Subject: Noodle robot station for our food courts

Hello,

We run noodle counters in stations and shopping centres, and can't staff them late. We want a robot station that makes fresh noodles from flour, boils and rinses them, and hands the guest a bowl with hot soup. We need 100 a year. We run them ourselves, and our own technicians repair them on site, so they want few kinds of spares.

At peak it must serve 60 bowls an hour. Noodles are 3 mm wide, take 100 g of flour a bowl and boil for 90 to 120 seconds. One filling of flour must last 90 bowls, and staff should load 30 bowls at a time. Our bowls have a beaded rim 200 mm across and nest 7 to 12 mm apart. Soup arrives hot and must stay above 75 °C. The water must boil within 30 minutes of a cold start at 15 °C.

The pitch is 2.0 m wide, 1.8 m deep and 2.2 m high. Guests shouldn't reach above 1.1 m for their bowl. The floor allows 550 kg, dry. People lean and kneel on the worktop beside the robot: allow 1,200 N.

The robot must handle 3 kg, and take our spare tools, which fit ISO 9409-1-50-4-M6. Each pitch has a 400 V three-phase, 32 A, five-pole socket (IEC 60309), from which you may draw 10.2 kW, and drinking water and a drain at the back.

Expect steam, flour dust and splashes. Kitchen staff clean everything that touches dough at closing time. Guests, children included, stand at the front, and staff step in from the rear. Nobody may be struck by anything that moves.

The builder is a stainless steel fabricator with a machine shop. At this number he won't have injection moulds or press dies made, and two fitters assemble each station.

Regards,
Operations

The designer's answer:

**1. What an hour at peak asks**

A portion boils for up to 120 s, and I allow 30 s of handling. One basket then gives 3,600 / 150 = 24 bowls an hour and two give 48. Three give 72, so three baskets boil at once. Handling takes 60 x 30 s = 30 minutes of the hour, so one robot is enough.

**2. Stations round one arm**

- In a straight line, noodle machine (732 mm), boiler (726) and two wells (384 and 406) already take 2,248 mm, more than the pitch.
- A gantry fits over wells and boiler, but the noodles leave under the machine's body, where a mast from above can't go.
- So the counter is a U of 1,740 x 1,510 mm, with a six-axis arm on an island in its opening. The farthest target, the rinse well, has its centre 925 mm from the arm's first axis. The basket's handle stands 110 mm nearer. Links of 440 and 395 mm and a 124 mm wrist reach 959 mm.

**3. The arm stands on the frame**

The tops are 1.5 mm sheet and would flex under the arm. A 120 x 120 x 5 mm steel column carries it instead, and bolts to the lower frame tubes with four M10. Its top plate passes through the island's top without resting on it. Under that top lies a 5 mm steel plate, on nine lugs welded to the frame, which carries whoever kneels there. The frame is welded mostly from 40 x 40 x 2 mm stainless tube, which keeps the cabinet light and rinses clean. Eight feet share 456 kg, about 57 kg each.

**4. The shoulder sizes the arm**

The worst pose is stretched out level. The load then hangs 0.440 + 0.395 + √(0.124² + 0.225²) = 1.09 m from J2, and 3 x 9.81 x 1.09 = 32 Nm. The arm's own weight is an estimate.

| Joint | Load + arm, Nm | Rated, Nm |
|---|---|---|
| J2 | 32 + 98 = 130 | 137 |
| J3 | 19 + 34 = 53 | 87 |
| J4 | 7.6 + 4.5 = 12.1 | 20 |
| J5 | 6.6 + 2.1 = 8.7 | 10 |

- J1 is upright and only accelerates the arm (87 Nm rated). A basket hangs 110 mm beside J6's axis. Held sideways, 3 kg there takes 3.2 of its 10 Nm.
- The size 25 strain wave gear of J1 and J3 gives 87 Nm, too little for J2. J2 gets a size 32 cup gear, 120:1, in the same Ø124 mm housing diameter. Its 2 Nm spring brake holds 2 x 120 = 240 Nm.
- The cup's eight M8 screws clamp only 4 mm of steel, so they depend on thread lock.
- The upper arm is a Ø100 mm aluminium tube. At J2's 180 Nm peak its thinnest ring, 3.5 mm, sees 180,000 / 24,700 = 7 MPa before the screw holes. Strength doesn't set its size.
- Four wires and a CAN pair run through the hollow shafts, 15 and 8 mm in bore, so no cable hangs in the steam. The axes have no hard stops; the controller keeps their ranges.

**5. A basket that hangs**

Friction on a wet handle is a poor way to carry boiling water. Each finger has a 12 mm neck that lies in notched plates on the handle, and an 18 mm knob under them. The basket hangs on that shoulder. The gripper's 2.4 Nm on a 9 mm pinion radius gives 2.4 / 0.009 = 267 N, or 133 N a jaw, and a brake holds it without power.

**6. Flour to 3 mm noodles**

- A wheel with six pockets doses the flour. Each holds 29.7 ml, so one turn gives 178 ml, or 98 g at 0.55 kg/l.
- Ten paddles knead the batch in a closed tub. Turned the other way, they push it out to the rollers.
- Two Ø98.5 mm rollers, 1.5 mm apart, make a sheet 100.6 mm wide. Their 45 Nm gives 45 / 0.0493 = 910 N at the surface. What the dough needs is to be tested.
- Two grooved rolls cut the sheet. Their 32 pockets of 3 x 2 mm offer 192 mm² to a sheet of 151 mm², so the dough isn't jammed.
- The tub and the cutter cassette pull out after two thumb screws each. Their motors stay behind jaw couplings.

**7. One bowl at a time**

Suction cups lose their grip on a wet or chipped bowl. Four acetal scrolls carry the beaded rims instead. Their 12 mm lead suits the widest nesting, and one turn lets one bowl go. One toothed belt keeps them in step. The bowl drops into a three-seat carousel, which takes it to the arm, then to the guest. Three 1 kg bowls at 205 mm alone need about 0.4 Nm to reach 90°/s in half a second; the motor gives 6 Nm.

**8. Heat within 10.2 kW**

The boiler holds 218 x 542 x 173.5 mm = 20.5 litres at its float. From 15 °C that takes 20.5 x 4.19 x 85 = 7.3 MJ. One 3.5 kW heater needs 35 minutes before any losses; two need 17. Two of 4 kW would need 15, but bring the station to 10.23 kW, more than it may draw. A 700 W mat under the soup well holds 85 °C. The open well loses about 630 W by estimate, so the mat holds soup hot but would take hours to heat it from cold. It also lies within a child's reach from the serving bay, so it needs a flush lid that locks. This is missed: the gripper's fingers strike such a lid when J2 leans 29° beyond the pose drawn, and J2 needs that range to lift the baskets. The lid has to be worked out together with the arm's paths over it, and its top mustn't burn a hand.

**9. Keeping people and arm apart**

Acrylic guards, 8 mm thick, stand to 1,620 mm on both sides of the serving bay. An adult can reach over them into the arm's path, as the rinse well begins 250 mm behind the front one. They must rise to the height that ISO 13857 asks, within the pitch's 2.2 m. Two floor scanners watch that bay and the rear entry. Stop buttons, scanners and cover switches act on a safety controller, which stops the drives and then opens two contactors in series. The scanners don't see the floor beside the noodle machine. A stop from the rear therefore holds until a key is turned outside the cell, and whoever steps in must take the key along. Someone will forget it, so a third scanner must cover that floor. A child on the counter is above the front scanner's field, so the serving bay needs a clear guard with an interlocked hatch that opens only while arm, carousel, scrolls and cutter stand. Together they take a safety controller with more inputs. Three things have to be worked out: the scanner's place and the rear one's, whose shelf already leaves 200 mm of an aisle of 308 mm at its mouth; the hatch, with its lock and the bowl's way through it; and the controller, as all eight inputs of this one are in use.

**10. Few kinds of spares**

All six joints use the same drive board. J1 and J3 share their internals, as do J5 and J6. Carousel, scrolls, feeder and cutter share one kind of gearmotor. Hatches open to the plumbing and heaters, and the switchgear opens to the rear.

**Making, at 100 a year**

- Frame: sawn 304 tube, TIG welded, with crush sleeves where bolts pass.
- Tops, island plate, wells, tank and hoods: 304 sheet, laser cut, bent and welded. Dry panels: painted DC01 in slotted aluminium profile.
- Joint housings and forearm elbow: sand-cast A356, seven a station. A pattern suits this number, and cores give the hollow branches that solid stock would waste. Bearing and gear seats are machined.
- Shafts, rollers and flanges: turned and milled.
- Scrolls, cable tube bushes and joint caps: turned acetal, which needs no mould.
- Bought: strain wave gears, motors, bearings, brakes, encoders, heaters, pumps, valves and switchgear.

**Assembly**

1. Weld the frame, fit its feet and bolt in the pedestal.
2. Fit switchgear, controller, plumbing and inner wall.
3. Lay the island's plate, then the tops; fit wells and boiler.
4. Fit carousel, dispenser and noodle machine, the last two built aside. The machine's bulkhead, sole and rollers alone weigh about 49 kg, so the whole is too heavy for two fitters and needs a hoist.
5. Close the island; add posts, panels and rails.
6. Build each joint in its housing and join the links from the base out, with radial dowels and screws under a silicone band.
7. Fit the gripper, bond the guards, then test earthing, stops and dry-boil protection.

**Check against the brief**

| Target | Verdict |
|---|---|
| 60 bowls an hour | To be tested: boiling allows 72, but kneading must keep pace, and guests may hold the hatch open, and so the arm still, for only 60 - 30 = 30 s a bowl |
| 3 mm noodles | To be tested with dough; pockets are 3 mm wide |
| 100 g of flour a bowl | To be tested: one turn gives about 98 g |
| Flour for 90 bowls | To be tested: the hopper holds 22 litres, about 12 kg, but a heap stays on the disc over the sweeper |
| 30 bowls loaded | Met: 36 at 12 mm nesting |
| Bowls nesting 7 to 12 mm | To be tested at 7 mm, as the scrolls' lead is 12 mm |
| Soup above 75 °C | To be tested: set to 85 °C, with only 70 W to spare. Soup left in the unheated hose to the nozzle cools between bowls; how to heat or empty it has to be worked out |
| Boiling in 30 minutes | Met: 17 minutes plus losses. In 30 minutes the heaters give 7 x 1.8 = 12.6 MJ, which leaves 5.3 MJ for these |
| 2.0 x 1.8 x 2.2 m | Met by the cabinet: 1.75 x 1.57 x 1.93 m over buttons, scanner and hopper lid. To be tested for the arm, which could reach out past the rear: its controller is set to keep all of it inside the pitch |
| Bowl below 1.1 m | Met: seat at 0.95 m |
| 550 kg dry | To be tested: 456 kg estimated |
| 1,200 N on the worktop | Met on the island, missed behind the noodle machine and on the front counter: the island's sheet spans 303 mm between tubes and alone would dish. A strip as wide, clamped at its ends, would see 1,200 x 303 / 8 / 114 = 400 MPa, twice the yield strength of 304. So it lies on a 5 mm plate, carried by the frame. A strip of that, free at its ends, sees 1,200 x 303 / 4 / 1,263 = 72 MPa, about a third of the yield strength. Beside the pedestal the plate narrows to 32 mm, and two lugs on the next tube hold it there. Behind the noodle machine the same sheet lies bare over 180 mm between tubes. A strip as wide, clamped at its ends, sees 1,200 x 180 / 8 / 67.5 = 400 MPa there, so a 5 mm plate on lugs must lie under it too. The front counter needs such plates wherever its sheet is bare. The widest gap, before the soup well, is 251 mm: 1,200 x 251 / 8 / 94 = 400 MPa, and narrower ones, as before the rinse well, fare no better |
| 3 kg handled | To be tested: with the load centred at the fingers, J2 works at 95 % of its rating and J5 at 87 %. Stretched out, lifting at 180°/s takes 130 x 3.14 = 408 W at the joint and about 600 W with the gear's losses, more than J2's 540 W, so such moves run slower |
| ISO 9409-1-50-4-M6 | To be tested with the spare tools: four M6 on Ø50 mm, the Ø31.5 mm recess and the Ø6 mm pin hole match. The recess is 7 mm deep, as 5 mm would be too shallow. The pin sits in the gripper's adapter and leaves with it, since one fixed in the flange would ask a hole of every tool |
| Water and drain at the back | Met: one inlet and three drain hoses pass the rear panel |
| 10.2 kW, 32 A socket | Met: heaters and both supplies at full output make 9.14 kW, without the supplies' losses. At about 6 % of 1.44 kW these bring it to 9.23 kW. The most loaded phase takes 17 A |
| Daily cleaning | To be tested: tub and cutter come out, but their covers need a hex key and the rollers are brushed in place. The cassette's gears and their keys are of C45 steel, which rusts in the wash, so they must be made of stainless |
| Steam, dust and splashes | To be tested: joints have lip seals and gaskets |
| Nobody struck | Not met: the blind floor relies on the key rule, and the open serving bay on its scanner, and the guards are too low |
| Few kinds of spares | Partly met: J2 and J4 have gears, output bearings and seals of their own, and J2 its own motor. That makes four gear sizes, three joint motors and four gearmotors; your technicians must say whether these are few enough. How they change a gear on site has to be worked out, as its wave generator is bonded to the shaft |
| 100 a year, no moulds or dies | Met for injection moulds and press dies; castings need patterns, and the silicone bands a simple rubber mould |

The model that follows doesn't have the plates behind the noodle machine and under the front counter, the soup well's lid, the higher guards, the stainless cutter gears and keys, a heated or emptied soup hose, a clear aisle, the third scanner, the serving bay's guard and hatch, or the larger safety controller. All of them hold up its release.

design.py (build123d, millimetres) builds the pieces and their assembly, and ends with product, the parts list, where each made piece names the folder of its shop programs. Its other words: bodies: what moves as one, the first standing still; joins: how the copies of a body hold; joints: a tree, each at 0 in the pose drawn; couples: gears, screws, belts and cables; cables: drawn only; order: each copy with the way it comes from, and how far; show: about six seconds of the product at work; carries: the load of its use; yearly: how many are made in a year; spec: the ratings, loads, sizes and flows of such a product; drives: what moves each axis; tools: tool points with their payload; tolerances: datums, sizes and fits that matter, by piece. Part 1 of 6:

FILE: design.py
"""Noodle cooking robot station: a six-axis arm inside a U-shaped counter, with noodle machine, bowl dispenser, carousel, wells and boiler."""

import functools
import math
from collections import defaultdict
from types import SimpleNamespace as Sizes

from build123d import *


# ---------------------------------------------------------------- arm
ARM_AT = (880, 1193, 865)  # middle of the arm's foot
UPPER_ARM, FOREARM = 440, 395
POSE = Sizes(base=-12, lean=8, elbow=107, wrist=-6, turn=45, roll=0)  # degrees; lean from upright, elbow from straight, wrist from plumb
SEAM = 1  # running gap between two links
SLIP, TIGHT, BOND, RING_FIT = 0.08, 0.02, 0.08, 0.015  # on the diameter: spigots, press fits, bonded seats, seats of ball bearings (N7)
GEAR_PLAY = 0.03  # of the gear's parts in their H7 seats, in housing and output flange
LEAD_IN = -0.5  # chamfer of seats and spigots
LEAD_WAY = 8  # a cored notch in each housing's inner wall, which the motor's leads pass as its can goes in

# The stack of a joint
LARGE = Sizes(
    name="25", d=124, length=135, cap=17, cap_edge=8, room=114, branch_z=70, blend=4,  # housing and cap
    socket_d=118, socket_x=78, band=13, band_bore=112, spigot_d=96, spigot=16, screw=4, screws=8, radial_length=20, pin=6, pin_length=14, pin_hole=10.5, pins=(0, 135, 225),  # socket for the next output flange
    seal_d=114, lip_d=100, seal=6, hub_d=92, dish_d=60,  # lip seal and output flange
    spline_d=85, spline_z=8, spline=10, cup_d=63, cam=12, output_circle=(75, 8, 0), output_length=25,  # circular spline and wave generator
    gear_d=110, race_d=88, race=20, hat=4, fixed_circle=(102, 8, 22.5), fixed_length=45,  # crossed roller bearing and flexspline
    plate=6, rim=5, wall=11, can_d=91, stator_d=85, gap_d=51, stator=28, rotor_bore=30,  # motor
    bearing="6805", journal=25, bearing_d=37, bearing_w=7, shoulder=28, tail=24, flat=11, shaft_bore=19,  # rotor shaft
    brake_d=75, brake=16, brake_circle=66, brake_length=16, tube_d=18, tube_bore=15, tube_z=-1, posts=18, pillars=14, cap_screw=12,
    is_cup=False, ratio=100, rated=87, peak=150,  # N m at the output
)
SMALL = Sizes(
    name="14", d=88, length=106, cap=11, cap_edge=6, room=80, branch_z=60, blend=3,
    socket_d=82, socket_x=63, band=10, band_bore=77, spigot_d=66, spigot=12, screw=3, screws=6, radial_length=12, pin=4, pin_length=12, pin_hole=11, pins=(0, 120, 180, 240),
    seal_d=78, lip_d=70, seal=5, hub_d=56, dish_d=32,
    spline_d=50, spline_z=7, spline=6, cup_d=36, cam=8, output_circle=(44, 6, 0), output_length=16,
    gear_d=70, race_d=53, race=13, hat=3, fixed_circle=(64, 6, 30), fixed_length=30,
    plate=4, rim=4, wall=8, can_d=55, stator_d=50, gap_d=30, stator=18, rotor_bore=18,
    bearing="6802", journal=15, bearing_d=24, bearing_w=5, shoulder=17, tail=14, flat=6.4, shaft_bore=11,
    brake_d=55, brake=13, brake_circle=42, brake_length=12, tube_d=10, tube_bore=8, tube_z=-1, posts=18, pillars=12, cap_screw=8,
    is_cup=False, ratio=100, rated=10, peak=28,
)
for j in (LARGE, SMALL):
    j.kin, j.shares = j, ()  # the joint that it takes pieces from, and which
    j.wall_circle = j.fixed_circle  # threads in the housing's inner wall


def variant(kin, **changes):
    return Sizes(**{**vars(kin), **changes})


COMMON = ("Brake", "Brake disc", "Motor encoder ring", "Output encoder ring", "Tube bush", "Cap gasket", "Seam band")
# J2 has a gear of the cup type: its circular spline is fixed, and its flexspline drives the output flange inside a slim bearing
SHOULDER = variant(
    LARGE, name="32", shares=COMMON, pin_hole=9, seal_d=116 + GEAR_PLAY, lip_d=104,
    race_bore=100, race_d=108, race_outside=116, race=8, clamp=3, clamp_circle=(93, 12, 15), clip=1.5, clip_d=118,  # crossed roller bearing, its clamp and its retaining ring
    boss_z=-4, boss=4, boss_d=52, boss_bore=26, cup_d=82, output_circle=(40, 8, 0), output_screw=8, output_length=16,  # flexspline
    spline_d=110, spline_z=25, spline=14, cam=10, fixed_circle=(100, 12, 15), fixed_length=35,  # circular spline and wave generator
    stator=38, tube_z=-13, pillars=12, cap_screw=8,
    is_cup=True, ratio=120, rated=137, peak=180,
)
SHOULDER.wall_circle = SHOULDER.fixed_circle
# J4 has the small motor on the next size of gear, which is screwed to the bearing plate
FIRST_WRIST = variant(
    SMALL, name="17", shares=(*COMMON, "Motor can", "Stator", "Rotor", "Joint cap"), pin_hole=9, seal_d=82, hub_d=66,
    spline_d=60, spline_z=3.5, spline=6.5, cup_d=44, output_circle=(54, 6, 15),
    gear_d=80, race_d=63, race=15, fixed_circle=(74, 6, 0), fixed_length=25, plate=5, wall_head=3.2, wall_length=16, tube_z=-4.5,
    rated=20,
)
CLIP_PLAY, CLIP_GAP = 0.1, 12  # the retaining ring's play on each side in its groove, and the gap between its ends
CLAMP_PILOT, CLAMP_GAP = 1.2, 0.3  # the bearing clamp centres in the inner ring, and stays off the flange
BOSS_SEAT = 1.5  # depth of the recess that centres the flexspline's boss
for j in (LARGE, SMALL, SHOULDER, FIRST_WRIST):
    j.race_z = j.seal + j.clip if j.is_cup else j.spline_z + j.spline + 2  # outer ring of the crossed roller bearing
    j.step_z = j.race_z + j.race if j.is_cup else j.seal  # where the housing's bore narrows to the gear's seat
    j.plate_z = j.spline_z + j.spline if j.is_cup else j.race_z + j.race + j.hat  # bearing plate
    j.can_z = j.plate_z + j.plate  # flange of the motor can
    j.wall_z = j.can_z + j.rim  # the housing's inner wall
    j.stator_z = j.can_z + 4
    j.rear_z = j.stator_z + j.stator + 3  # rear bearing
    j.brake_z = j.rear_z + j.bearing_w + 3
    j.encoder_z = j.brake_z + j.brake
    j.board_z = j.encoder_z + 2 + j.posts
    j.cap_z = j.board_z + 1.6 + j.pillars  # inside of the cap's crown
    j.head_z = j.boss_z + j.boss if j.is_cup else j.spline_z + j.spline + 1.5 * j.screw + 1 - j.output_length  # seat of the output screws
    j.top = j.length + 1 + j.cap
BOARD_D, BOARD_FLAT, BOARD_HOLE, BOARD_CIRCLE, BOARD_START, BOARD_T = 76, 31, 12, 48, 90, 1.6  # joint drive board
PLUGS = {"hub power": (0, -8), "hub bus": (8, 0), "rim power": (30, 0), "rim bus": (30, 12), "motor": (-30, 9.5), "brake": (-30.45, -3), "encoder": (-30.45, -12)}  # mouths of its sockets

BASE_D, BASE_HEIGHT, BASE_FOOT, BASE_CIRCLE, PIN_CIRCLE = 156, 82, 12, 132, 120
UPPER_TUBE = Sizes(d=100, wall=4, seat=93, lap=35, start=72, end=112)  # start and end: from the two joints' axes
FORE_TUBE = Sizes(d=70, wall=4, seat=63, lap=28, start=135, end=88)
ELBOW_OFFSET = 90  # from the elbow's socket face to the forearm's axis
# Sections of the elbow: (along the forearm, depth behind the socket face) of its outer and its inner line
ELBOW_ROWS = [((-61, 14), (61, 14)), ((-61, 45), (61, 26)), ((-50, 86), (62, 37)), ((-16, 116), (67, 46)), ((38, 127), (82, 52)), ((90, 126), (104, 54)), ((135, 125), (135, 55))]
ELBOW_WALL = 5
TOOL_FLANGE = Sizes(length=24, face_d=63, circle=50, recess=31.5, depth=7, pin=6)  # ISO 9409-1-50-4-M6

# Gripper
GRIP = Sizes(d=60, adapter=12, motor_z=64, slot_z=72, face_z=82, motor_d=36, motor_length=48, brake_d=24, brake=13, motor_circle=28, shaft=8,
             module=1, teeth=18, rack_back=20, rack_length=44, pad=5, carrier=6, carrier_w=18, finger=66, finger_d=18, neck_d=12, knob=7,
             closed=9.5, stroke=20, posed=27, screw_y=13.6, screw_x=5, tie=(9, 24.2), keeper=4)

# ---------------------------------------------------------------- cabinet
WIDTH, DEPTH, UNDERSIDE, RIM = 1740, 1510, 90, 880
PROFILE, SLOT, SLOT_LIP, SLOT_DEPTH = 40, 8.2, 4, 12.5  # aluminium profile 40 x 40, slot 8
FRONT_POSTS = (333, 1203)
WING_X = 1350  # inner edge of the right wing
BAYS = {"Left": FRONT_POSTS[0] - 1.5 * PROFILE, "Middle": FRONT_POSTS[1] - FRONT_POSTS[0] - PROFILE, "Right": WIDTH - FRONT_POSTS[1] - 1.5 * PROFILE,
        "Side": DEPTH - 2 * PROFILE, "Rear": WIDTH - WING_X - 2 * PROFILE}  # clear widths between the posts
PANEL_T, PANEL_GRIP, GASKET_LIP, GASKET_SQUEEZE = 1.2, 10, 12, 0.6
GUARD_T, GUARD_TOP, GUARD_BEND, GUARD_GRIP = 8, 1620, 40, 11

TUBE, TUBE_WALL, NARROW_TUBE = 40, 2, 25  # the welded frame
FRAME_TOP, TOP_T = 850, 1.5
COUNTER = FRAME_TOP + TOP_T
FRONT_DEPTH, LEFT_WING, ISLAND_Y, ISLAND_X = 730, 405, 1087, 1040  # edges of the U and of the arm's island
BACK = DEPTH - PROFILE
LEVELS = (UNDERSIDE + TUBE / 2, FRAME_TOP - TUBE / 2)
WALL_SCREWS_Z = (230, 540)
LONG_STUDS, SIDE_STUDS, ISLAND_STUDS = (330, 1410), (830, 1370), (520, 930)  # where the tops' studs pass the tubes
SHORT_BOLTS, MACHINE_FRONT_BOLTS = (110, 205, 290), (110, 265)  # x of the bolts under machine and dispenser
LONG_TIES, SIDE_TIES = (480, 1260), (900, 1300)  # screws from the frame into the enclosure's rails
FEET = [(165, 60), (1575, 60), (165, 710), (1575, 710), (165, 1450), (1575, 1450), (880, 1107), (880, 1450)]
FOOT_BOSS = 38
BOWL_SENSORS = [(475, 368), (750, 560), (752, 275)]  # under the throat, where the arm fills a bowl, and at the serving place
DRIP_HOLE, SPARE_HOLE = (752, 225, 24), (595, 1262, 34)  # x, y and d: under the serving place, and beside the arm

PEDESTAL = Sizes(column=120, wall=5, plate=15, top_d=170, x0=760, y0=1128, y1=1300, bolts_y=(1160, 1270))
WELLS = {"Soup": Sizes(x=972, y=454, length=340, width=238, corner=30, depth=200, rim=22),
         "Rinse": Sizes(x=1391, y=422, length=354, width=295, corner=55, depth=200, rim=26)}  # depth
BOILER = Sizes(x0=1351, x1=1692, y0=738, y1=1464, height=12, tank_x=(1381, 1599), tank_y=(853, 1395), depth=250,
               knob_x=1636, knob_y=(890, 1106, 1322), heater_x=(1440, 1540), heater_z=42)  # under the rim
WASTE_D, HEATER_D, PIPE_D = 33.2, 41.9, 21  # G1, G1 1/4 and G1/2 threads

# The small gearmotor of carousel, dispenser, feeder, mixer and cutter
MOTOR = Sizes(d=60, length=110, shaft=12, shaft_length=30, flat=5, circle=45, pilot=24)

CAROUSEL = Sizes(x=677, y=407, z=936, t=4, arm=205, seat=88, ring=104, mouth=35, waist=135, slot=90, turn=-68, circle=56, hub=856, hub_d=44, collar_circle=78)

# Bowl dispenser, about the axis of its throat
DISPENSER = Sizes(x=475, y=368, left=-307, right=165, half=160, foot_x=-145, foot_y=113, step_x=-210, corner=45, foot_corner=30,
                  floor=211, floor_t=5, top=281, plate=3, sole=8, throat=226, ring_d=290, ring=15, tube_d=240, tube=425,
                  scroll_r=135, scroll_d=82, scroll=44, lead=12, motor_x=-228.5, pulley_d=42, belt=10, bolts_y=(260, 430),
                  idler=(-139, 43), idler_d=32, throw=3, guide_d=204, nozzle=(5, 138), hose=(-190, 84))

# Noodle machine
MACHINE = Sizes(x=80, y=552, width=337, length=732, top=774, corner=40, skirt=26, sole=32, plate=8, chin=340, recess_x=213, lower_x=315, lower_y=400,
                hopper=(165, 458), hopper_d=315, hopper_h=300, feeder_d=280, feeder=32, pocket_r=100, pocket_d=44, feeder_circle=269,
                line_x=265, mixer_z=640, trough_r=35, mixer_y=(211, 500), nip_y=200, roller_z=520, cutter_z=420, cheek_gap=104,
                module=2, roller_teeth=50, cutter_teeth=19, sheet_gap=1.5, roller_journal=20, cutter_journal=16, noodle=3, gear_x=183, gear_w=20,
                motor_x=133, motor_plate=6, worm=70, worm_circle=76, feet_y=(158, 678))
SHEET = 1.5  # shells, wells and tank

# The switchgear stands on a tray in a sealed box in the island, which opens to the rear
SHELF_Z = UNDERSIDE + TUBE + SHEET
SWITCH_BOX = Sizes(x0=450, x1=750, y0=1220, z0=SHELF_Z, z1=SHELF_Z + 600, rim=12, corner=28, lid=2)
TRAY = Sizes(y=1232, t=2, rails_z=(215, 340, 490, 635), rail=270)
SWITCHGEAR = [  # width, height and depth of what clips on each of its rails
    {"Main breaker": (72, 90, 76), "Branch breakers": (90, 90, 76), "Terminal block": (64, 60, 48)},
    {"Heater contactor": (45, 78, 86), "Drive contactor": (45, 78, 86), "Backup contactor": (45, 78, 86), "DC breakers": (54, 90, 76), "Safety relay": (45, 100, 114)},
    {"Supply 48 V": (110, 124, 127), "Supply 24 V": (48, 124, 127)},
    {"PLC": (100, 100, 75), "Motor drivers": (34, 110, 110), "Order computer": (24, 110, 100)}]
DEVICES = {name: size for rail in SWITCHGEAR for name, size in rail.items()}
FOOTED = {"Arm controller": (222, 1240, 220, 300, 200), "Soup pump": (760, 520, 120, 90, 110), "Pressure reducer": (1000, 470, 50, 40, 70),
          "Water filter": (800, 300, 130, 130, 320), "Inlet valve": (1000, 300, 70, 50, 80)}  # x, y, length, width, height
SHELVES = {"Dry shelf": (50, 1070, 345, 355), "Island shelf": (447, 1097, 308, 365), "Wet shelf": (645, 50, 510, 670)}  # x, y, length, width

# ---------------------------------------------------------------- standard screws
# All machine screws and nuts are set with medium thread lock, but those of window, face trim, mixer, cutter cassette and sweeper, which come off for cleaning
PITCH = {3: 0.5, 4: 0.7, 5: 0.8, 6: 1, 8: 1.25, 10: 1.5, 16: 2}
CLEAR = {3: 3.4, 4: 4.5, 5: 5.5, 6: 6.6, 8: 9, 10: 11}
CAP_HEAD = {3: (5.5, 2.5), 4: (7, 3), 5: (8.5, 4), 6: (10, 5), 8: (13, 6), 10: (16, 8)}  # ISO 4762: head, key
BUTTON_HEAD = {4: (7.6, 2.2, 2.5), 5: (9.5, 2.75, 3), 6: (10.5, 3.3, 4), 8: (14, 4.4, 5)}  # ISO 7380: head, its height, key
SUNK_KEY = {3: 2, 4: 2.5, 5: 3, 6: 4}  # ISO 10642
NUT = {6: (10, 5.2), 10: (16, 8.4), 16: (24, 8)}  # ISO 4032, and ISO 4035 for M16: across flats, height
KEYS, KEY_PLAY = {8: (2, 1.2), 16: (5, 3), 20: (6, 3.5)}, 0.06  # DIN 6885, by shaft: width, depth in the shaft; keyways in hubs are D10
LARGE_WASHER = (6.4, 17, 3)  # DIN 7349 for M6: bore, diameter, thickness
SUNK = 0.3  # a countersunk head lies this far under the face
TAPPING_PILOT, TAPPING_CLEAR, CLINCH_HOLE = 3.3, 5, 5.4

CUT = Mode.SUBTRACT
ON_FACE = (Align.CENTER, Align.CENTER, Align.MIN)
UNDER_FACE = (Align.CENTER, Align.CENTER, Align.MAX)
UP, DOWN, LEFT, RIGHT, FRONT, REAR = (0, 0, 1), (0, 0, -1), (-1, 0, 0), (1, 0, 0), (0, -1, 0), (0, 1, 0)
FLIP = Rot(180, 0, 0)
ALONG_Y = Plane(origin=(0, 0, 0), x_dir=(1, 0, 0), z_dir=(0, -1, 0))  # sketches in x and z; depth runs toward -y


# ================================================================ features
def outline(points):
    """A face through points (u, v). A third value rounds that corner, or chamfers it if it is negative."""
    with BuildSketch() as sketch:
        Polygon(*[p[:2] for p in points], align=None)
        for u, v, *edge in points:
            if edge and edge[0]:
                corner = sketch.vertices().sort_by_distance((u, v, 0))[0]
                fillet(corner, edge[0]) if edge[0] > 0 else chamfer(corner, -edge[0])
    return sketch.sketch


def oblong(u0, u1, v0, v1, corner=0):
    return [(u0, v0, corner), (u1, v0, corner), (u1, v1, corner), (u0, v1, corner)]


def prism(points, w0, w1, plane=Plane.XY, mode=Mode.ADD):
    """Extrudes an outline from w0 to w1 along the plane's normal."""
    extrude(plane.offset(w0) * outline(points), w1 - w0, dir=plane.z_dir, mode=mode)


def turned(points, at=Pos(), mode=Mode.ADD):
    """Revolves an outline (radius, z) about the z axis of a place."""
    revolve(at * (Plane.XZ * outline(points)), Axis(at), mode=mode)


def ring(bore, d, z0, z1, edge=0):
    turned(oblong(bore / 2, d / 2, z0, z1, edge))


def block(x0, x1, y0, y1, z0, z1, mode=Mode.ADD):
    with Locations((x0, y0, z0)):
        Box(x1 - x0, y1 - y0, z1 - z0, align=Align.MIN, mode=mode)


def boss(places, d, height):
    with Locations(*places):
        Cylinder(d / 2, height, align=ON_FACE)


HOLES = []  # the hole table of what has been built


def bore(places, d, depth, kind="plain"):
    """Holes from each place, against its z axis."""
    HOLES.extend(Sizes(place=place, d=d, depth=depth, kind=kind) for place in places)
    with Locations(*places):
        Cylinder(d / 2, depth, align=UNDER_FACE, mode=CUT)


def tapped(places, m, depth):
    """Blind metric threads, with the tap drill's run-out under them."""
    bore(places, m, depth, "thread")
    bore(places, round(m - PITCH[m], 1), depth + 2 * PITCH[m], "run-out")


def countersunk(places, m, depth):
    r, mouth = CLEAR[m] / 2, 1.12 * m + SUNK
    HOLES.extend(Sizes(place=place, d=2 * r, depth=depth, kind="countersunk", mouth=2 * mouth) for place in places)
    with BuildPart() as cutter:
        turned([(0, -depth), (r, -depth), (r, r - mouth), (mouth + 0.2, 0.2), (0, 0.2)])
    with Locations(*places):
        add(cutter.part, mode=CUT)


def keyseat(journal, z, length):
    width, depth = KEYS[journal]
    with BuildSketch(Plane.YZ.offset(journal / 2 - depth)) as seat:
        with Locations((0, z)):
            SlotOverall(length, width, rotation=90)
    extrude(seat.sketch, width, mode=CUT)


def keyway(journal):
    """Width of a hub's keyway, and how far its floor lies from the axis."""
    width, depth = KEYS[journal]
    return width + KEY_PLAY, journal / 2 - depth + width + 0.3


def keyed_bore(journal, length):
    width, floor = keyway(journal)
    bore([Pos(0, 0, length)], journal + SLIP, length)
    block(0, floor, -width / 2, width / 2, 0, length, CUT)


def hex_socket(z, key, depth):
    with BuildSketch(Plane.XY.offset(z)) as hexagon:
        RegularPolygon(key / 2, 6, major_radius=False)
    extrude(hexagon.sketch, -depth, mode=CUT)


def folded(path, t, w0, w1, plane=Plane.XY):
    """Sheet of thickness t on the left of a path (u, v, inside radius), from w0 to w1."""
    ways = [(Vector(b[:2]) - Vector(a[:2])).normalized() for a, b in zip(path, path[1:])]
    near, far = [], []
    for (u, v, *inside), before, after in zip(path, [ways[0], *ways], [*ways, ways[-1]]):
        mitre = (before + after) * (t / (1 + before.dot(after)))
        leftward = before.cross(after).Z > 0
        near.append((u, v, *[r + t * leftward for r in inside]))
        far.append((u - mitre.Y, v + mitre.X, *[r + t * (not leftward) for r in inside]))
    prism(near + far[::-1], w0, w1, plane)


def polar(r, degrees):
    return r * math.cos(math.radians(degrees)), r * math.sin(math.radians(degrees))


def facing(point, way):
    """A place at the point, whose z axis points that way."""
    return Plane(origin=point, z_dir=way).location


def circle_of(d, count, z, start=0, way=UP):
    """Places on a bolt circle."""
    return [facing((*polar(d / 2, start + 360 * k / count), z), way) for k in range(count)]


def bolt_places(circle, z, way=UP):
    d, count, start = circle
    return circle_of(d, count, z, start, way)


def around(d, count, z, start=0):
    """Places on a cylinder, pointing outward."""
    return [Rot(0, 0, start + 360 * k / count) * Pos(d / 2, 0, z) * Rot(0, 90, 0) for k in range(count)]


def sunk(places):
    return [place * Pos(0, 0, -SUNK) for place in places]


def gear_face(module, teeth, backlash=0.1):
    """Involute spur gear, 20 degrees, with a tooth on +x."""
    pitch = module * teeth / 2
    base, root, tip = pitch * math.cos(math.radians(20)), pitch - 1.25 * module, pitch + module
    involute = lambda r: math.degrees(math.sqrt(r * r / base**2 - 1) - math.acos(base / r))
    half = lambda r: 90 / teeth - math.degrees(backlash / 2 / pitch) + involute(pitch) - involute(max(r, base))
    start = max(root, base)
    radii = [start, (start + tip) / 2, tip]
    with BuildSketch() as sketch:
        with BuildLine():
            for k in range(teeth):
                at = lambda r, side, k=k: polar(r, 360 * k / teeth + side * half(r))
                for side in (-1, 1):
                    ThreePointArc(*[at(r, side) for r in radii])
                    if start > root:
                        Line(at(root, side), at(start, side))
                Line(at(tip, -1), at(tip, 1))
                Line(at(root, 1), at(root, -1, k + 1))
        make_face()
    return sketch.sketch


# ================================================================ standard parts
def make_cap_screw(m, length):
    head, key = CAP_HEAD[m]
    with BuildPart() as screw:
        turned([(0, -length), (m / 2, -length, -0.4), (m / 2, 0), (head / 2, 0), (head / 2, m, -0.3), (0, m)])
        hex_socket(m, key, 0.55 * m)
    return screw.part


def make_button_screw(m, length):
    head, height, key = BUTTON_HEAD[m]
    with BuildPart() as screw:
        turned([(0, -length), (m / 2, -length, -0.4), (m / 2, 0), (head / 2, 0), (head / 2, 0.15 * height), (0.42 * head, 0.5 * height), (0.62 * key, height), (0, height)])
        hex_socket(height, key, 0.6 * height)
    return screw.part


def make_sunk_screw(m, length):
    with BuildPart() as screw:
        turned([(0, -length), (m / 2, -length, -0.3), (m / 2, -0.62 * m), (1.12 * m, 0), (0, 0)])
        hex_socket(0, SUNK_KEY[m], 0.44 * m)
    return screw.part


def make_set_screw(m, length):
    with BuildPart() as screw:
        turned([(0, -length), (m / 2, -length, -0.5), (m / 2, 0), (0, 0)])
        hex_socket(0, m / 2, 0.4 * length)
    return screw.part


def make_thumb_screw(length):
    """Flat knurled screw M6 to DIN 653."""
    with BuildPart() as screw:
        turned([(0, -length), (3, -length, -0.4), (3, 0), (10, 0), (10, 6, -0.5), (0, 6)])
    return screw.part


def make_box(length, width, height):
    with BuildPart() as box:
        block(0, length, 0, width, 0, height)
    return box.part


def make_tapping_screw():
    with BuildPart() as screw:
        turned([(0, -9.5), (0.4, -9.5), (2.1, -6.1), (2.1, 0), (4, 0), (4, 2), (2.6, 3.5), (0, 3.5)])
        block(-2, 2, -0.4, 0.4, 2, 3.5, CUT)
        block(-0.4, 0.4, -2, 2, 2, 3.5, CUT)
    return screw.part


def make_nut(m, flats=None, height=None):
    flats, height = (flats, height) if flats else NUT[m]
    with BuildPart() as nut:
        with BuildSketch():
            RegularPolygon(flats / 2, 6, major_radius=False)
            Circle(m / 2, mode=CUT)
        extrude(amount=height)
    return nut.part


def make_pin(d, length):
    with BuildPart() as pin:
        turned([(0, 0), (d / 2, 0, -0.6), (d / 2, length, -0.6), (0, length)])
    return pin.part


def make_standoff(length):
    """Hexagon standoff M3 with a 6 mm stud."""
    with BuildPart() as standoff:
        with BuildSketch():
            RegularPolygon(2.75, 6, major_radius=False)
        extrude(amount=length)
        boss([Pos(0, 0, -6)], 3, 6)
        bore([Pos(0, 0, length)], 3, 7)
    return standoff.part


def make_key(width, length):
    """Parallel key DIN 6885 A, lying along z with its height along x."""
    with BuildPart() as key:
        with BuildSketch(Plane.YZ):
            SlotOverall(length, width, rotation=90)
        extrude(amount=width)
    return key.part


def make_clinch_nut():
    with BuildPart() as nut:
        turned([(2, -0.9), (CLINCH_HOLE / 2, -0.9), (CLINCH_HOLE / 2, 0), (3.95, 0), (3.95, 2), (2, 2)])
    return nut.part


def make_grommet(hole, wall, cable=None):
    """Rubber grommet for a wall that lies under z = 0. One that snaps in has a membrane, blind or pierced for a cable."""
    r = hole / 2
    inside, lip = (r - 2, 3) if cable is None else (cable / 2, 0.8)
    with BuildPart() as grommet:
        turned([(inside, 2), (r + 3, 2, 1), (r + 3, 0), (r, 0), (r, -wall), (r + lip, -wall), (r + lip, -wall - 2, -0.7), (inside, -wall - 2)])
    return grommet.part


def make_sleeve(bore_d, d, length):
    with BuildPart() as sleeve:
        ring(bore_d, d, -length, 0)
    return sleeve.part


# ================================================================ arm: links
def branch_of(j):
    """The axis of a housing's side branch: its z runs out of the barrel."""
    return Pos(0, 0, j.branch_z) * Rot(0, 90, 0)


def socket_screws(j):
    """Radial screws of a socket whose mouth lies at z = 0, opening toward +z."""
    return around(j.socket_d - 3, j.screws, -j.band / 2, 180 / j.screws)


def socket_pins(j, d):
    """Radial dowels on a diameter d. They carry torque and tilt, and their uneven spacing lets a link fit one way only."""
    return [around(d, 1, -j.band / 2, angle)[0] for angle in j.pins]


def socket(j, mouth):
    """Machines the seat for an output flange and the step for the seam band."""
    turned([(0, -j.spigot - 1), (j.spigot_d / 2, -j.spigot - 1), (j.spigot_d / 2, 0, LEAD_IN), (j.spigot_d / 2 + 2, 0), (j.spigot_d / 2 + 2, 1), (0, 1)], mouth, CUT)
    turned(oblong(j.socket_d / 2 - 1.5, j.d / 2 + 2, -j.band, 1), mouth, CUT)


def socket_holes(j, mouth):
    countersunk([mouth * place for place in socket_screws(j)], j.screw, (j.socket_d - j.spigot_d) / 2)
    bore([mouth * place for place in socket_pins(j, j.socket_d - 3)], j.pin - TIGHT, (j.socket_d - j.spigot_d) / 2)


def tube_screws(tube, z):
    return around(tube.d, 4, z, 45)


def tube_spigot(tube, shoulder):
    """The spigot that a link tube slips over, rising from the place of its shoulder."""
    inside = tube.seat / 2 - 7
    turned([(inside, 0), ((tube.seat - BOND) / 2, 0), ((tube.seat - BOND) / 2, tube.lap, LEAD_IN), (inside, tube.lap)], shoulder)
    bore([shoulder * place for place in tube_screws(tube, tube.lap / 2)], 4, (tube.d - tube.seat) / 2 + 8)


def branch_lines(kind):
    """Outside and inside of a housing's branch, (radius, distance from the barrel's axis), and the tube that it carries."""
    up, fore = UPPER_TUBE, FORE_TUBE
    up_in, fore_in = up.seat / 2 - 7, fore.seat / 2 - 7
    return {
        "base": (LARGE, [(LARGE.socket_d / 2, 0), (LARGE.socket_d / 2, LARGE.socket_x)], [(45, 0), (45, LARGE.socket_x)], None),
        "shoulder": (SHOULDER, [(53, 0), (53, up.start, -1.5)], [(up_in, 0), (up_in, up.start)], up),
        "elbow": (LARGE, [(58, 0), (58, 92, 50), (up.d / 2 + 1.5, up.end)], [(up_in, 0), (up_in, 62), (51, 74, 10), (51, 92, 20), (up_in, up.end - 6), (up_in, up.end)], up),
        "forearm": (FIRST_WRIST, [(41, 0), (41, 48, 30), (fore.d / 2, 76, 50), (fore.d / 2, fore.end)], [(31, 0), (31, 62, 30), (fore_in, fore.end - 4), (fore_in, fore.end)], fore),
        "wrist": (SMALL, [(SMALL.socket_d / 2, 0), (SMALL.socket_d / 2, SMALL.socket_x)], [(30, 0), (30, SMALL.socket_x)], None),
    }[kind]


@functools.cache
def housing_skin(kind):
    """Barrel and branch as one solid, blended where they meet."""
    j, outside, _, _ = branch_lines(kind)
    with BuildPart() as skin:
        Cylinder(j.d / 2, j.length, align=ON_FACE, rotation=(0, 0, 180))
        turned([(0, 0), *outside, (0, outside[-1][1])], branch_of(j))
        fillet([e for e in skin.edges() if e.geom_type not in (GeomType.CIRCLE, GeomType.LINE)], j.blend)
    return skin.part


@functools.cache
def housing_room(kind):
    """The cored room of a housing; the barrel stays shut toward the branch along the gear."""
    j, _, inside, _ = branch_lines(kind)
    behind = j.wall_z + j.wall
    with BuildPart() as room:
        turned([(0, 0), *inside, (0, inside[-1][1])], branch_of(j))
        Cylinder(max(j.d / 2 - 2, j.gear_d / 2 + 5), behind, align=ON_FACE, mode=CUT)
        turned([(0, 0), (j.gear_d / 2 - 3, 0), (j.gear_d / 2 - 3, j.wall_z - 3, 2), (j.can_d / 2 - 2.5, j.wall_z - 3), (j.can_d / 2 - 2.5, behind), (j.room / 2, behind, 3), (j.room / 2, j.length), (0, j.length)])
        boss([Pos(-j.can_d / 2, 0, j.wall_z - 8)], LEAD_WAY, j.wall + 10)
    return room.part


def make_housing(kind):
    j, outside, _, tube = branch_lines(kind)
    mouth = branch_of(j) * Pos(0, 0, outside[-1][1])
    with BuildPart() as housing:
        add(housing_skin(kind))
        add(housing_room(kind), mode=CUT)
        # seats of lip seal and gear, and the way for the motor can
        turned([(0, -1), (j.seal_d / 2 + 2, -1), (j.seal_d / 2 + 2, 0), (j.seal_d / 2, 0, LEAD_IN), (j.seal_d / 2, j.step_z), ((j.gear_d + GEAR_PLAY) / 2, j.step_z),
                ((j.gear_d + GEAR_PLAY) / 2, j.wall_z), (j.can_d / 2 + 0.5, j.wall_z), (j.can_d / 2 + 0.5, j.wall_z + j.wall), (0, j.wall_z + j.wall)], mode=CUT)
        if j.is_cup:
            turned(oblong(j.gear_d / 2, j.clip_d / 2, j.seal - CLIP_PLAY, j.race_z + CLIP_PLAY), mode=CUT)
        bore(bolt_places(j.wall_circle, j.wall_z, DOWN), j.screw, j.wall + 0.5)
        if tube:
            tube_spigot(tube, mouth)
        else:
            socket(j, mouth)
            socket_holes(j, mouth)
    return housing.part


@functools.cache
def elbow_body(wall=0):
    """The forearm's elbow, from its socket face at z = 0 round to the tube along +x; with a wall, the room in it."""
    def section(outer, inner):
        a, b = Vector(outer[0], 0, -outer[1]), Vector(inner[0], 0, -inner[1])
        return Plane((a + b) / 2, x_dir=a - b, z_dir=(a - b).cross(Vector(0, 1, 0))), (a - b).length / 2

    with BuildPart() as body:
        for k, row in enumerate(ELBOW_ROWS):
            plane, radius = section(*row)
            thick = {0: LARGE.d / 2 - 46, 1: ELBOW_WALL + 4, len(ELBOW_ROWS) - 1: (FORE_TUBE.d - FORE_TUBE.seat) / 2 + 7}.get(k, wall)
            with BuildSketch(plane):
                Circle(radius - (thick if wall else 0))
        loft()
        depth = ELBOW_ROWS[0][0][1]
        boss([Pos(0, 0, -depth)], 90 if wall else 2 * ELBOW_ROWS[0][1][0], depth)
    return body.part


def make_elbow():
    with BuildPart() as elbow:
        add(elbow_body())
        add(elbow_body(ELBOW_WALL), mode=CUT)
        socket(LARGE, Pos())
        socket_holes(LARGE, Pos())
        tube_spigot(FORE_TUBE, Pos(FORE_TUBE.start, 0, -ELBOW_OFFSET) * Rot(0, 90, 0))
    return elbow.part


def make_link_tube(tube, span):
    length, inside, seat = span - tube.start - tube.end, tube.d / 2 - tube.wall, tube.lap + 1
    with BuildPart() as link:
        turned([(tube.seat / 2, 0, LEAD_IN), (tube.d / 2, 0), (tube.d / 2, length), (tube.seat / 2, length, LEAD_IN), (tube.seat / 2, length - seat),
                (inside, length - seat), (inside, seat), (tube.seat / 2, seat)])
        countersunk(tube_screws(tube, tube.lap / 2) + tube_screws(tube, length - tube.lap / 2), 4, tube.wall + 1)
    return link.part


def make_arm_base():
    j, top = LARGE, BASE_HEIGHT
    with BuildPart() as base:
        turned([(52, 0), (BASE_D / 2, 0, LEAD_IN), (BASE_D / 2, 34, 25), (j.socket_d / 2, 62, 12), (j.socket_d / 2, top), (42, top), (42, 58), (52, 48)])
        socket(j, Pos(0, 0, top))
        socket_holes(j, Pos(0, 0, top))
        bore(circle_of(BASE_CIRCLE, 4, top - j.band, 45), 15, top - j.band - BASE_FOOT)
        bore(circle_of(BASE_CIRCLE, 4, BASE_FOOT, 45), CLEAR[8], BASE_FOOT)
        bore(circle_of(PIN_CIRCLE, 2, 0, 0, DOWN), 6.02, 10)
    return base.part


def make_joint_cap(j):
    z0, r = j.length + 1, j.d / 2
    with BuildPart() as cap:
        turned([(j.room / 2, z0 + 1), (r - 1, z0 + 1), (r - 1, z0), (r, z0), (r, j.top, j.cap_edge), (0, j.top), (0, j.cap_z), (j.room / 2, j.cap_z, 2)])
        countersunk(circle_of(BOARD_CIRCLE, 3, j.top, BOARD_START), 3, j.top - j.cap_z)
    return cap.part


def make_cap_gasket(j):
    with BuildPart() as gasket:
        ring(j.room, j.d - 2.6, 0, 3)  # closed-cell foam, squeezed to 2
    return gasket.part


def make_seam_band(j):
    with BuildPart() as band:
        ring(j.band_bore, j.d - 2, -j.band, 0)  # stretched over its step
    return band.part


# ================================================================ arm: the inside of a joint
def spigot_holes(j):
    """Threads and dowel holes in an output flange's spigot, for the next link."""
    tapped(around(j.spigot_d, j.screws, -SEAM - j.band / 2, 180 / j.screws), j.screw, 3 * j.screw)
    bore([Pos(0, 0, -SEAM) * place for place in socket_pins(j, j.spigot_d)], j.pin + 0.02, j.pin_hole)


def make_output_flange(j):
    """Its skirt centres on the output bearing's inner ring, and centres the circular spline in turn."""
    back, floor, skirt = -SEAM - j.spigot, j.spline_z - 2, j.race_z - 0.3
    race, spline = (j.race_d - 0.1 + GEAR_PLAY) / 2, (j.spline_d + GEAR_PLAY) / 2
    with BuildPart() as flange:
        turned([(j.dish_d / 2, back), ((j.spigot_d - SLIP) / 2, back, LEAD_IN), ((j.spigot_d - SLIP) / 2, -SEAM), (j.lip_d / 2, -SEAM, -0.3), (j.lip_d / 2, j.seal - 0.6, LEAD_IN),
                (j.hub_d / 2, j.seal - 0.6), (j.hub_d / 2, skirt), (race, skirt, -0.3), (race, skirt - 2), (spline, skirt - 2, -0.3), (spline, j.spline_z),
                (j.cup_d / 2 + 1, j.spline_z), (j.cup_d / 2 + 1, floor), ((j.tube_d + BOND) / 2, floor), ((j.tube_d + BOND) / 2, j.tube_z),
                (j.tube_bore / 2, j.tube_z), (j.tube_bore / 2, j.tube_z - 2, LEAD_IN), (j.dish_d / 2, j.tube_z - 2, 2)])
        places = bolt_places(j.output_circle, back, DOWN)
        bore(places, CLEAR[j.screw], j.spline_z - back)
        bore(places, CAP_HEAD[j.screw][0] + 1, j.head_z - back)
        spigot_holes(j)
    return flange.part


def make_cup_flange(j):
    """Its floor centres and carries the flexspline, and its skirt is the output bearing's journal."""
    back, floor, skirt = -SEAM - j.spigot, j.boss_z + BOSS_SEAT, j.step_z - CLAMP_PILOT - CLAMP_GAP
    journal, seat, tube = (j.race_bore - GEAR_PLAY) / 2, (j.boss_d + GEAR_PLAY) / 2, (j.tube_d + BOND) / 2
    with BuildPart() as flange:
        turned([(j.tube_bore / 2, back, 2 * LEAD_IN), ((j.spigot_d - SLIP) / 2, back, LEAD_IN), ((j.spigot_d - SLIP) / 2, -SEAM), (j.lip_d / 2, -SEAM, LEAD_IN), (j.lip_d / 2, j.race_z),
                (journal, j.race_z), (journal, skirt, LEAD_IN), (j.cup_d / 2 + 1, skirt), (j.cup_d / 2 + 1, floor, 1), (seat, floor, -0.3), (seat, j.boss_z),
                (tube, j.boss_z, LEAD_IN), (tube, j.tube_z), (j.tube_bore / 2, j.tube_z)])
        bore(bolt_places(j.output_circle, j.boss_z), j.output_screw, j.boss_z - back, "thread")
        tapped(bolt_places(j.clamp_circle, skirt), 3, 9)
        spigot_holes(j)
    return flange.part


def make_bearing_clamp(j):
    """Draws the output bearing's inner ring against the flange's collar."""
    inside, pilot, foot, top = j.cup_d / 2 + 1, (j.race_bore - SLIP) / 2, j.step_z - CLAMP_PILOT, j.step_z + j.clamp
    with BuildPart() as clamp:
        turned([(inside, foot), (pilot, foot, -0.3), (pilot, j.step_z), (j.lip_d / 2, j.step_z), (j.lip_d / 2, top, -0.3), (inside, top)])
        countersunk(bolt_places(j.clamp_circle, top), 3, top - foot)
    return clamp.part


def make_retaining_ring(j):
    with BuildPart() as clip:
        ring(j.gear_d, j.clip_d, j.seal, j.race_z)
        block(0, j.clip_d, -CLIP_GAP / 2, CLIP_GAP / 2, j.seal, j.race_z, CUT)
    return clip.part


def make_cable_tube(j):
    with BuildPart() as tube:
        ring(j.tube_bore, j.tube_d, j.tube_z, j.encoder_z + 13)
    return tube.part


def make_tube_bush(j):
    """Carries the cable tube's far end in the encoder head, and so keeps the output ring true to its reader."""
    r = j.tube_d / 2 + 0.04
    with BuildPart() as bush:
        turned([(r, 5, -0.3), (11.04, 5, -0.3), (11.04, 7.5), (13, 7.5), (13, 8.3), (r, 8.3)])
    return bush.part


def make_lip_seal(j):
    with BuildPart() as seal:
        turned([(j.lip_d / 2 + 1, 0), (j.seal_d / 2, 0), (j.seal_d / 2, j.seal), (j.seal_d / 2 - 1.2, j.seal), (j.seal_d / 2 - 1.2, 1.5), (j.lip_d / 2 + 1.4, 1.5),
                (j.lip_d / 2 + 1.4, j.seal - 1), (j.lip_d / 2, j.seal - 1.6)])
    return seal.part


def make_circular_spline(j):
    with BuildPart() as spline:
        ring(j.cup_d + 0.2, j.spline_d, j.spline_z, j.spline_z + j.spline, -0.3)
        bore(bolt_places(j.fixed_circle if j.is_cup else j.output_circle, j.spline_z + j.spline), CLEAR[j.screw], j.spline)
    return spline.part


def make_flexspline(j):
    r, z = j.cup_d / 2, j.plate_z
    with BuildPart() as hat:
        turned([(r - 0.8, j.spline_z), (r, j.spline_z), (r, z - 1.8), (j.race_d / 2 + 2, z - 1.8), (j.race_d / 2 + 2, z - j.hat), (j.gear_d / 2, z - j.hat),
                (j.gear_d / 2, z), (j.race_d / 2 + 2, z), (j.race_d / 2 + 2, z - 1), (r - 0.8, z - 1)])
        bore(bolt_places(j.fixed_circle, z), CLEAR[j.screw], j.hat)
    return hat.part


def make_cup_flexspline(j):
    r, z, mouth = j.cup_d / 2, j.head_z - 1, j.plate_z - 1
    with BuildPart() as cup:
        turned([(j.boss_bore / 2, j.boss_z), (j.boss_d / 2, j.boss_z, -0.3), (j.boss_d / 2, z), (r, z), (r, mouth), (r - 0.8, mouth), (r - 0.8, z + 0.8),
                (j.boss_d / 2, z + 0.8), (j.boss_d / 2, j.head_z), (j.boss_bore / 2, j.head_z)])
        bore(bolt_places(j.output_circle, j.head_z), CLEAR[j.output_screw], j.boss)
    return cup.part


def bore_flat(j, z0, z1):
    """The flat in a hub's bore, which the rotor shaft's flat drives."""
    block(j.flat + BOND / 2, j.tail / 2, -0.25 * j.tail, 0.25 * j.tail, z0, z1)


def rotor_flats(j):
    """From where to where the rotor shaft is flatted, for the wave generator and for the brake disc."""
    return (j.spline_z, j.spline_z + j.cam), (j.brake_z + 1, j.encoder_z + 4.5)


def make_wave_generator(j):
    r, z = j.cup_d / 2 - 0.9, j.spline_z
    with BuildPart() as cam:
        turned([(j.tail / 2, z), (r, z), (r, z + j.spline - 1), (0.7 * r, z + j.spline - 1), (0.7 * r, z + j.cam), (j.tail / 2, z + j.cam)])
        bore_flat(j, z, z + j.cam)
    return cam.part


def make_crossed_roller_inner(j):
    r, mid, z0 = j.race_d / 2 - 0.05, j.race_z + j.race / 2 - 1, j.race_z - 2
    with BuildPart() as inner:
        turned([(j.cup_d / 2 + 1, z0), (r, z0), (r, mid - 2.5), (r + 2.5, mid), (r, mid + 2.5), (r, z0 + j.race), (j.cup_d / 2 + 1, z0 + j.race)])
        bore(bolt_places(j.output_circle, z0, DOWN), j.screw, 2.5 * j.screw)
    return inner.part


def make_crossed_roller_outer(j):
    r, mid = j.race_d / 2, j.race_z + j.race / 2 - 1
    with BuildPart() as outer:
        turned([(r, j.race_z), (j.gear_d / 2, j.race_z, LEAD_IN), (j.gear_d / 2, j.race_z + j.race), (r, j.race_z + j.race), (r, mid + 2.5), (r + 2.5, mid), (r, mid - 2.5)])
        bore(bolt_places(j.fixed_circle, j.race_z + j.race), CLEAR[j.screw], j.race)
    return outer.part


def make_slim_race(j, seat_d, track_d):
    """One ring of a slim crossed roller bearing, from its seat to its track."""
    seat, r, mid = seat_d / 2, track_d / 2, j.race_z + j.race / 2
    with BuildPart() as race:
        turned([(seat, j.race_z, LEAD_IN), (r, j.race_z), (r, mid - 1.5), (r + 1.5, mid), (r, mid + 1.5), (r, j.step_z), (seat, j.step_z, LEAD_IN)])
    return race.part


def make_bearing_plate(j):
    seat, hub, web = (j.bearing_d - RING_FIT) / 2, j.bearing_d / 2 + 3, j.can_z - j.bearing_w
    rim, spigot = j.gear_d / 2, (j.stator_d + BOND - SLIP) / 2
    with BuildPart() as plate:
        turned([(seat - 2, web - 2), (hub, web - 2), (hub, j.plate_z), (rim, j.plate_z, LEAD_IN), (rim, j.can_z, LEAD_IN), (spigot, j.can_z),
                (spigot, j.can_z + 2, LEAD_IN), (j.stator_d / 2 - 3, j.can_z + 2), (j.stator_d / 2 - 3, j.can_z), (seat, j.can_z, -0.3), (seat, web), (seat - 2, web)])
        bore(bolt_places(j.wall_circle, j.can_z), CLEAR[j.screw], j.plate)
        if j.fixed_circle != j.wall_circle:
            bore(bolt_places(j.wall_circle, j.plate_z, DOWN), CAP_HEAD[j.screw][0] + 1, j.wall_head)
            bore(bolt_places(j.fixed_circle, j.plate_z, DOWN), j.screw, j.plate, "thread")
    return plate.part


LEAD_BUSH = 7


def lead_hole(j):
    """Where the motor's leads leave its can."""
    return Rot(0, 0, 180) * Pos(j.can_d / 2, 0, j.rear_z - LEAD_BUSH / 2 - 0.1) * Rot(0, 90, 0)


def make_motor_can(j):
    seat, stator_end, stator, flange = (j.bearing_d - RING_FIT) / 2, j.stator_z + j.stator, (j.stator_d + BOND) / 2, j.gear_d / 2 - 0.2
    with BuildPart() as can:
        turned([(stator, j.can_z, LEAD_IN), (flange, j.can_z), (flange, j.wall_z, LEAD_IN), (j.can_d / 2, j.wall_z), (j.can_d / 2, j.brake_z, LEAD_IN),
                (seat - 2, j.brake_z), (seat - 2, j.rear_z + j.bearing_w + 0.2), (seat, j.rear_z + j.bearing_w + 0.2), (seat, j.rear_z, -0.3),
                (stator - 1.5, j.rear_z), (stator - 1.5, stator_end), (stator, stator_end)])
        bore(bolt_places(j.wall_circle, j.wall_z), CLEAR[j.screw], j.rim)
        bore(circle_of(j.brake_circle, 3, j.brake_z), 3, j.brake_z - j.rear_z)
        bore([lead_hole(j)], LEAD_BUSH, 5)
    return can.part


def make_stator(j):
    z0, z1, iron, copper = j.stator_z, j.stator_z + j.stator, j.gap_d / 2 + 0.4, j.stator_d / 2 - 4
    with BuildPart() as stator:
        turned([(iron, z0), (iron + 1, z0), (iron + 1, z0 - 2.5, 1), (copper, z0 - 2.5, 1), (copper, z0), (j.stator_d / 2, z0), (j.stator_d / 2, z1),
                (copper, z1), (copper, z1 + 2, 1), (iron + 1, z1 + 2, 1), (iron + 1, z1), (iron, z1)])
    return stator.part


def make_rotor(j):
    with BuildPart() as rotor:
        ring(j.rotor_bore, j.gap_d - 0.6, j.stator_z, j.stator_z + j.stator)
    return rotor.part


def make_rotor_shaft(j):
    tail, journal, magnets = (j.tail - BOND) / 2, (j.journal + 0.01) / 2, (j.rotor_bore - BOND) / 2
    ((_, cam_end), (_, end)), inside = rotor_flats(j), j.shaft_bore / 2
    with BuildPart() as shaft:
        turned([(inside, j.spline_z), (tail, j.spline_z, -0.3), (tail, cam_end), (journal, cam_end, -0.2), (journal, j.can_z), (j.shoulder / 2, j.can_z), (j.shoulder / 2, j.stator_z - 2),
                (magnets + 1.5, j.stator_z - 2), (magnets + 1.5, j.stator_z), (magnets, j.stator_z), (magnets, j.rear_z - 2), (j.shoulder / 2, j.rear_z - 2), (j.shoulder / 2, j.rear_z),
                (journal, j.rear_z), (journal, j.brake_z + 1, -0.2), (tail, j.brake_z + 1), (tail, end, -0.3), (inside, end)])
        for z0, z1 in rotor_flats(j):
            block(j.flat, j.tail, -j.tail, j.tail, z0, z1, CUT)
    return shaft.part


def make_bearing_inner(j):
    with BuildPart() as inner:
        ring(j.journal, j.journal + 0.32 * (j.bearing_d - j.journal), 0, j.bearing_w)
    return inner.part

def make_bearing_outer(j):
    with BuildPart() as outer:
        ring(j.journal + 0.32 * (j.bearing_d - j.journal) + 0.1, j.bearing_d, 0, j.bearing_w, -0.3)
    return outer.part


def make_brake_body(j):
    z, hub, disc = j.brake_z, j.tail / 2 + 3.5, j.brake_circle / 2 - 4
    with BuildPart() as body:
        turned([(hub, z), (j.brake_d / 2, z), (j.brake_d / 2, j.encoder_z, LEAD_IN), (hub, j.encoder_z), (hub, z + 4.7), (disc, z + 4.7), (disc, z + 2.3), (hub, z + 2.3)])
        bore(circle_of(j.brake_circle, 3, j.encoder_z), CLEAR[3], j.brake)
        bore(circle_of(j.brake_circle, 3, j.encoder_z), 6, j.brake - j.brake_length + 6)
        bore(circle_of(BOARD_CIRCLE, 3, j.encoder_z, BOARD_START), 3, 6)
    return body.part


def make_brake_disc(j):
    z, hub, disc = j.brake_z, j.tail / 2 + 3, j.brake_circle / 2 - 4.5
    with BuildPart() as rotor:
        turned([(j.tail / 2, z + 1), (hub, z + 1), (hub, z + 2.5), (disc, z + 2.5), (disc, z + 4.5), (hub, z + 4.5), (hub, z + 10), (j.tail / 2, z + 10)])
        bore_flat(j, z + 1, z + 10)
    return rotor.part


def make_encoder_ring(bore_d):
    with BuildPart() as magnet:
        ring(bore_d, 33, 0, 4)
    return magnet.part


def make_encoder_head():
    """One reader between the two magnet rings, on a carrier that the standoffs hold."""
    with BuildPart() as head:
        turned([(17.5, 0), (27.5, 0), (27.5, 2), (19, 2), (19, 7.5), (11, 7.5), (11, 5.5), (17.5, 5.5)])
        bore(circle_of(BOARD_CIRCLE, 3, 2, BOARD_START), 3.2, 2)
    return head.part


def make_drive_board():
    with BuildPart() as board:
        with BuildSketch():
            Circle(BOARD_D / 2)
            Rectangle(2 * BOARD_FLAT, BOARD_D, mode=Mode.INTERSECT)  # the flats let the leads pass
            Circle(BOARD_HOLE / 2, mode=CUT)
        extrude(amount=BOARD_T)
        bore(circle_of(BOARD_CIRCLE, 3, BOARD_T, BOARD_START), 3.2, BOARD_T)
    return board.part


# ================================================================ tool flange and gripper
def make_tool_flange():
    f, j = TOOL_FLANGE, SMALL
    with BuildPart() as flange:
        turned([(7, 0), (j.socket_d / 2, 0), (j.socket_d / 2, -j.band - 3, 2), (f.face_d / 2, -f.length + 2), (f.face_d / 2, -f.length, LEAD_IN),
                (f.recess / 2, -f.length, LEAD_IN), (f.recess / 2, -f.length + f.depth), (7, -f.length + f.depth, LEAD_IN)])
        socket(j, Pos())
        socket_holes(j, Pos())
        bore(circle_of(f.circle, 4, -f.length, 45, DOWN), 6, f.length - j.spigot)
        bore(circle_of(f.circle, 1, -f.length, 0, DOWN), f.pin + 0.02, 7)
    return flange.part


def gripper_ties(z):
    return [Pos(sx * GRIP.tie[0], sy * GRIP.tie[1], z) for sx in (-1, 1) for sy in (-1, 1)]


def make_gripper_adapter():
    f, top = TOOL_FLANGE, GRIP.adapter
    with BuildPart() as adapter:
        turned([(7, -4, LEAD_IN), ((f.recess - SLIP) / 2, -4, LEAD_IN), ((f.recess - SLIP) / 2, 0), (f.face_d / 2 + 1, 0), (f.face_d / 2 + 1, top, -2),
                ((GRIP.motor_d + 2 - SLIP) / 2, top), ((GRIP.motor_d + 2 - SLIP) / 2, top + 2, LEAD_IN), (GRIP.brake_d / 2 + 1, top + 2), (GRIP.brake_d / 2 + 1, 1), (7, 1, LEAD_IN)])
        bore(circle_of(f.circle, 4, top, 45), CLEAR[6], top)
        bore(circle_of(f.circle, 4, top, 45), 10.5, 7)
        bore(circle_of(f.circle, 1, 0, 0, DOWN), f.pin - TIGHT, 6)
        bore(gripper_ties(top), 4, top)
    return adapter.part


def make_gripper_body():
    g = GRIP
    pitch = g.module * g.teeth / 2
    with BuildPart() as body:
        turned([(g.motor_d / 2 + 1, g.adapter, LEAD_IN), (g.d / 2, g.adapter), (g.d / 2, g.face_z), (pitch + 1.5, g.face_z), (pitch + 1.5, g.slot_z),
                (6, g.slot_z), (6, g.motor_z), (g.motor_d / 2 + 1, g.motor_z)])
        for side in (-1, 1):
            block(-g.d / 2, g.d / 2, *sorted((side * (pitch - g.module - 0.1), side * (g.rack_back + 0.05))), g.slot_z, g.face_z, CUT)
        bore(gripper_ties(g.face_z), CLEAR[4], g.face_z - g.adapter)
        bore(circle_of(g.motor_circle, 2, g.face_z), CLEAR[3], g.face_z - g.motor_z)
        bore(circle_of(g.motor_circle, 2, g.face_z), 6, g.face_z - g.slot_z + 3)
    return body.part


def make_gripper_motor():
    g = GRIP
    with BuildPart() as motor:
        turned([(0, -g.motor_length), (g.motor_d / 2 - 2, -g.motor_length, 1), (g.motor_d / 2 - 2, -22), (g.motor_d / 2, -22), (g.motor_d / 2, 0), (5.95, 0), (5.95, 2), (0, 2)])
        boss([Pos(0, 0, -g.motor_length - g.brake)], g.brake_d, g.brake)
        bore([Pos(0, 0, 2)], g.shaft + 0.06, 12)
        bore(circle_of(g.motor_circle, 2, 0), 3, 7)
    return motor.part


PINION_KEY = Sizes(z=GRIP.slot_z + 4.5 - GRIP.motor_z, length=8)


def make_gripper_motor_shaft():
    with BuildPart() as shaft:
        turned([(0, -10), (GRIP.shaft / 2, -10), (GRIP.shaft / 2, GRIP.face_z - GRIP.motor_z - 1, -0.3), (0, GRIP.face_z - GRIP.motor_z - 1)])
        keyseat(GRIP.shaft, PINION_KEY.z, PINION_KEY.length)
    return shaft.part


def make_gripper_pinion():
    with BuildPart() as pinion:
        extrude(gear_face(GRIP.module, GRIP.teeth), 8, dir=UP)
        keyed_bore(GRIP.shaft, 8)
    return pinion.part


def rack_gaps():
    """x of the rack's tooth gaps, from the axis of its finger."""
    return [-GRIP.posed + k * math.pi * GRIP.module for k in range(-2, 9)]


def make_jaw_rack():
    g = GRIP
    pitch, height, end = g.module * g.teeth / 2, g.face_z - g.slot_z - 0.1, g.carrier_w / 2
    wide, narrow = (math.pi * g.module / 4 + 0.05 + depth * math.tan(math.radians(20)) for depth in (g.module, -1.25 * g.module))
    with BuildPart() as rack:
        block(end - g.rack_length, end, pitch - g.module, g.rack_back, 0, height)
        block(-end, end, g.screw_y - 3.2, g.screw_y + 3.2, height, height + g.pad)
        for x in rack_gaps():
            prism([(x - wide, pitch - g.module), (x + wide, pitch - g.module), (x + narrow, pitch + 1.25 * g.module), (x - narrow, pitch + 1.25 * g.module)], 0, height, mode=CUT)
        tapped([Pos(x, g.screw_y, height + g.pad) for x in (-g.screw_x, g.screw_x)], 3, 7)
    return rack.part
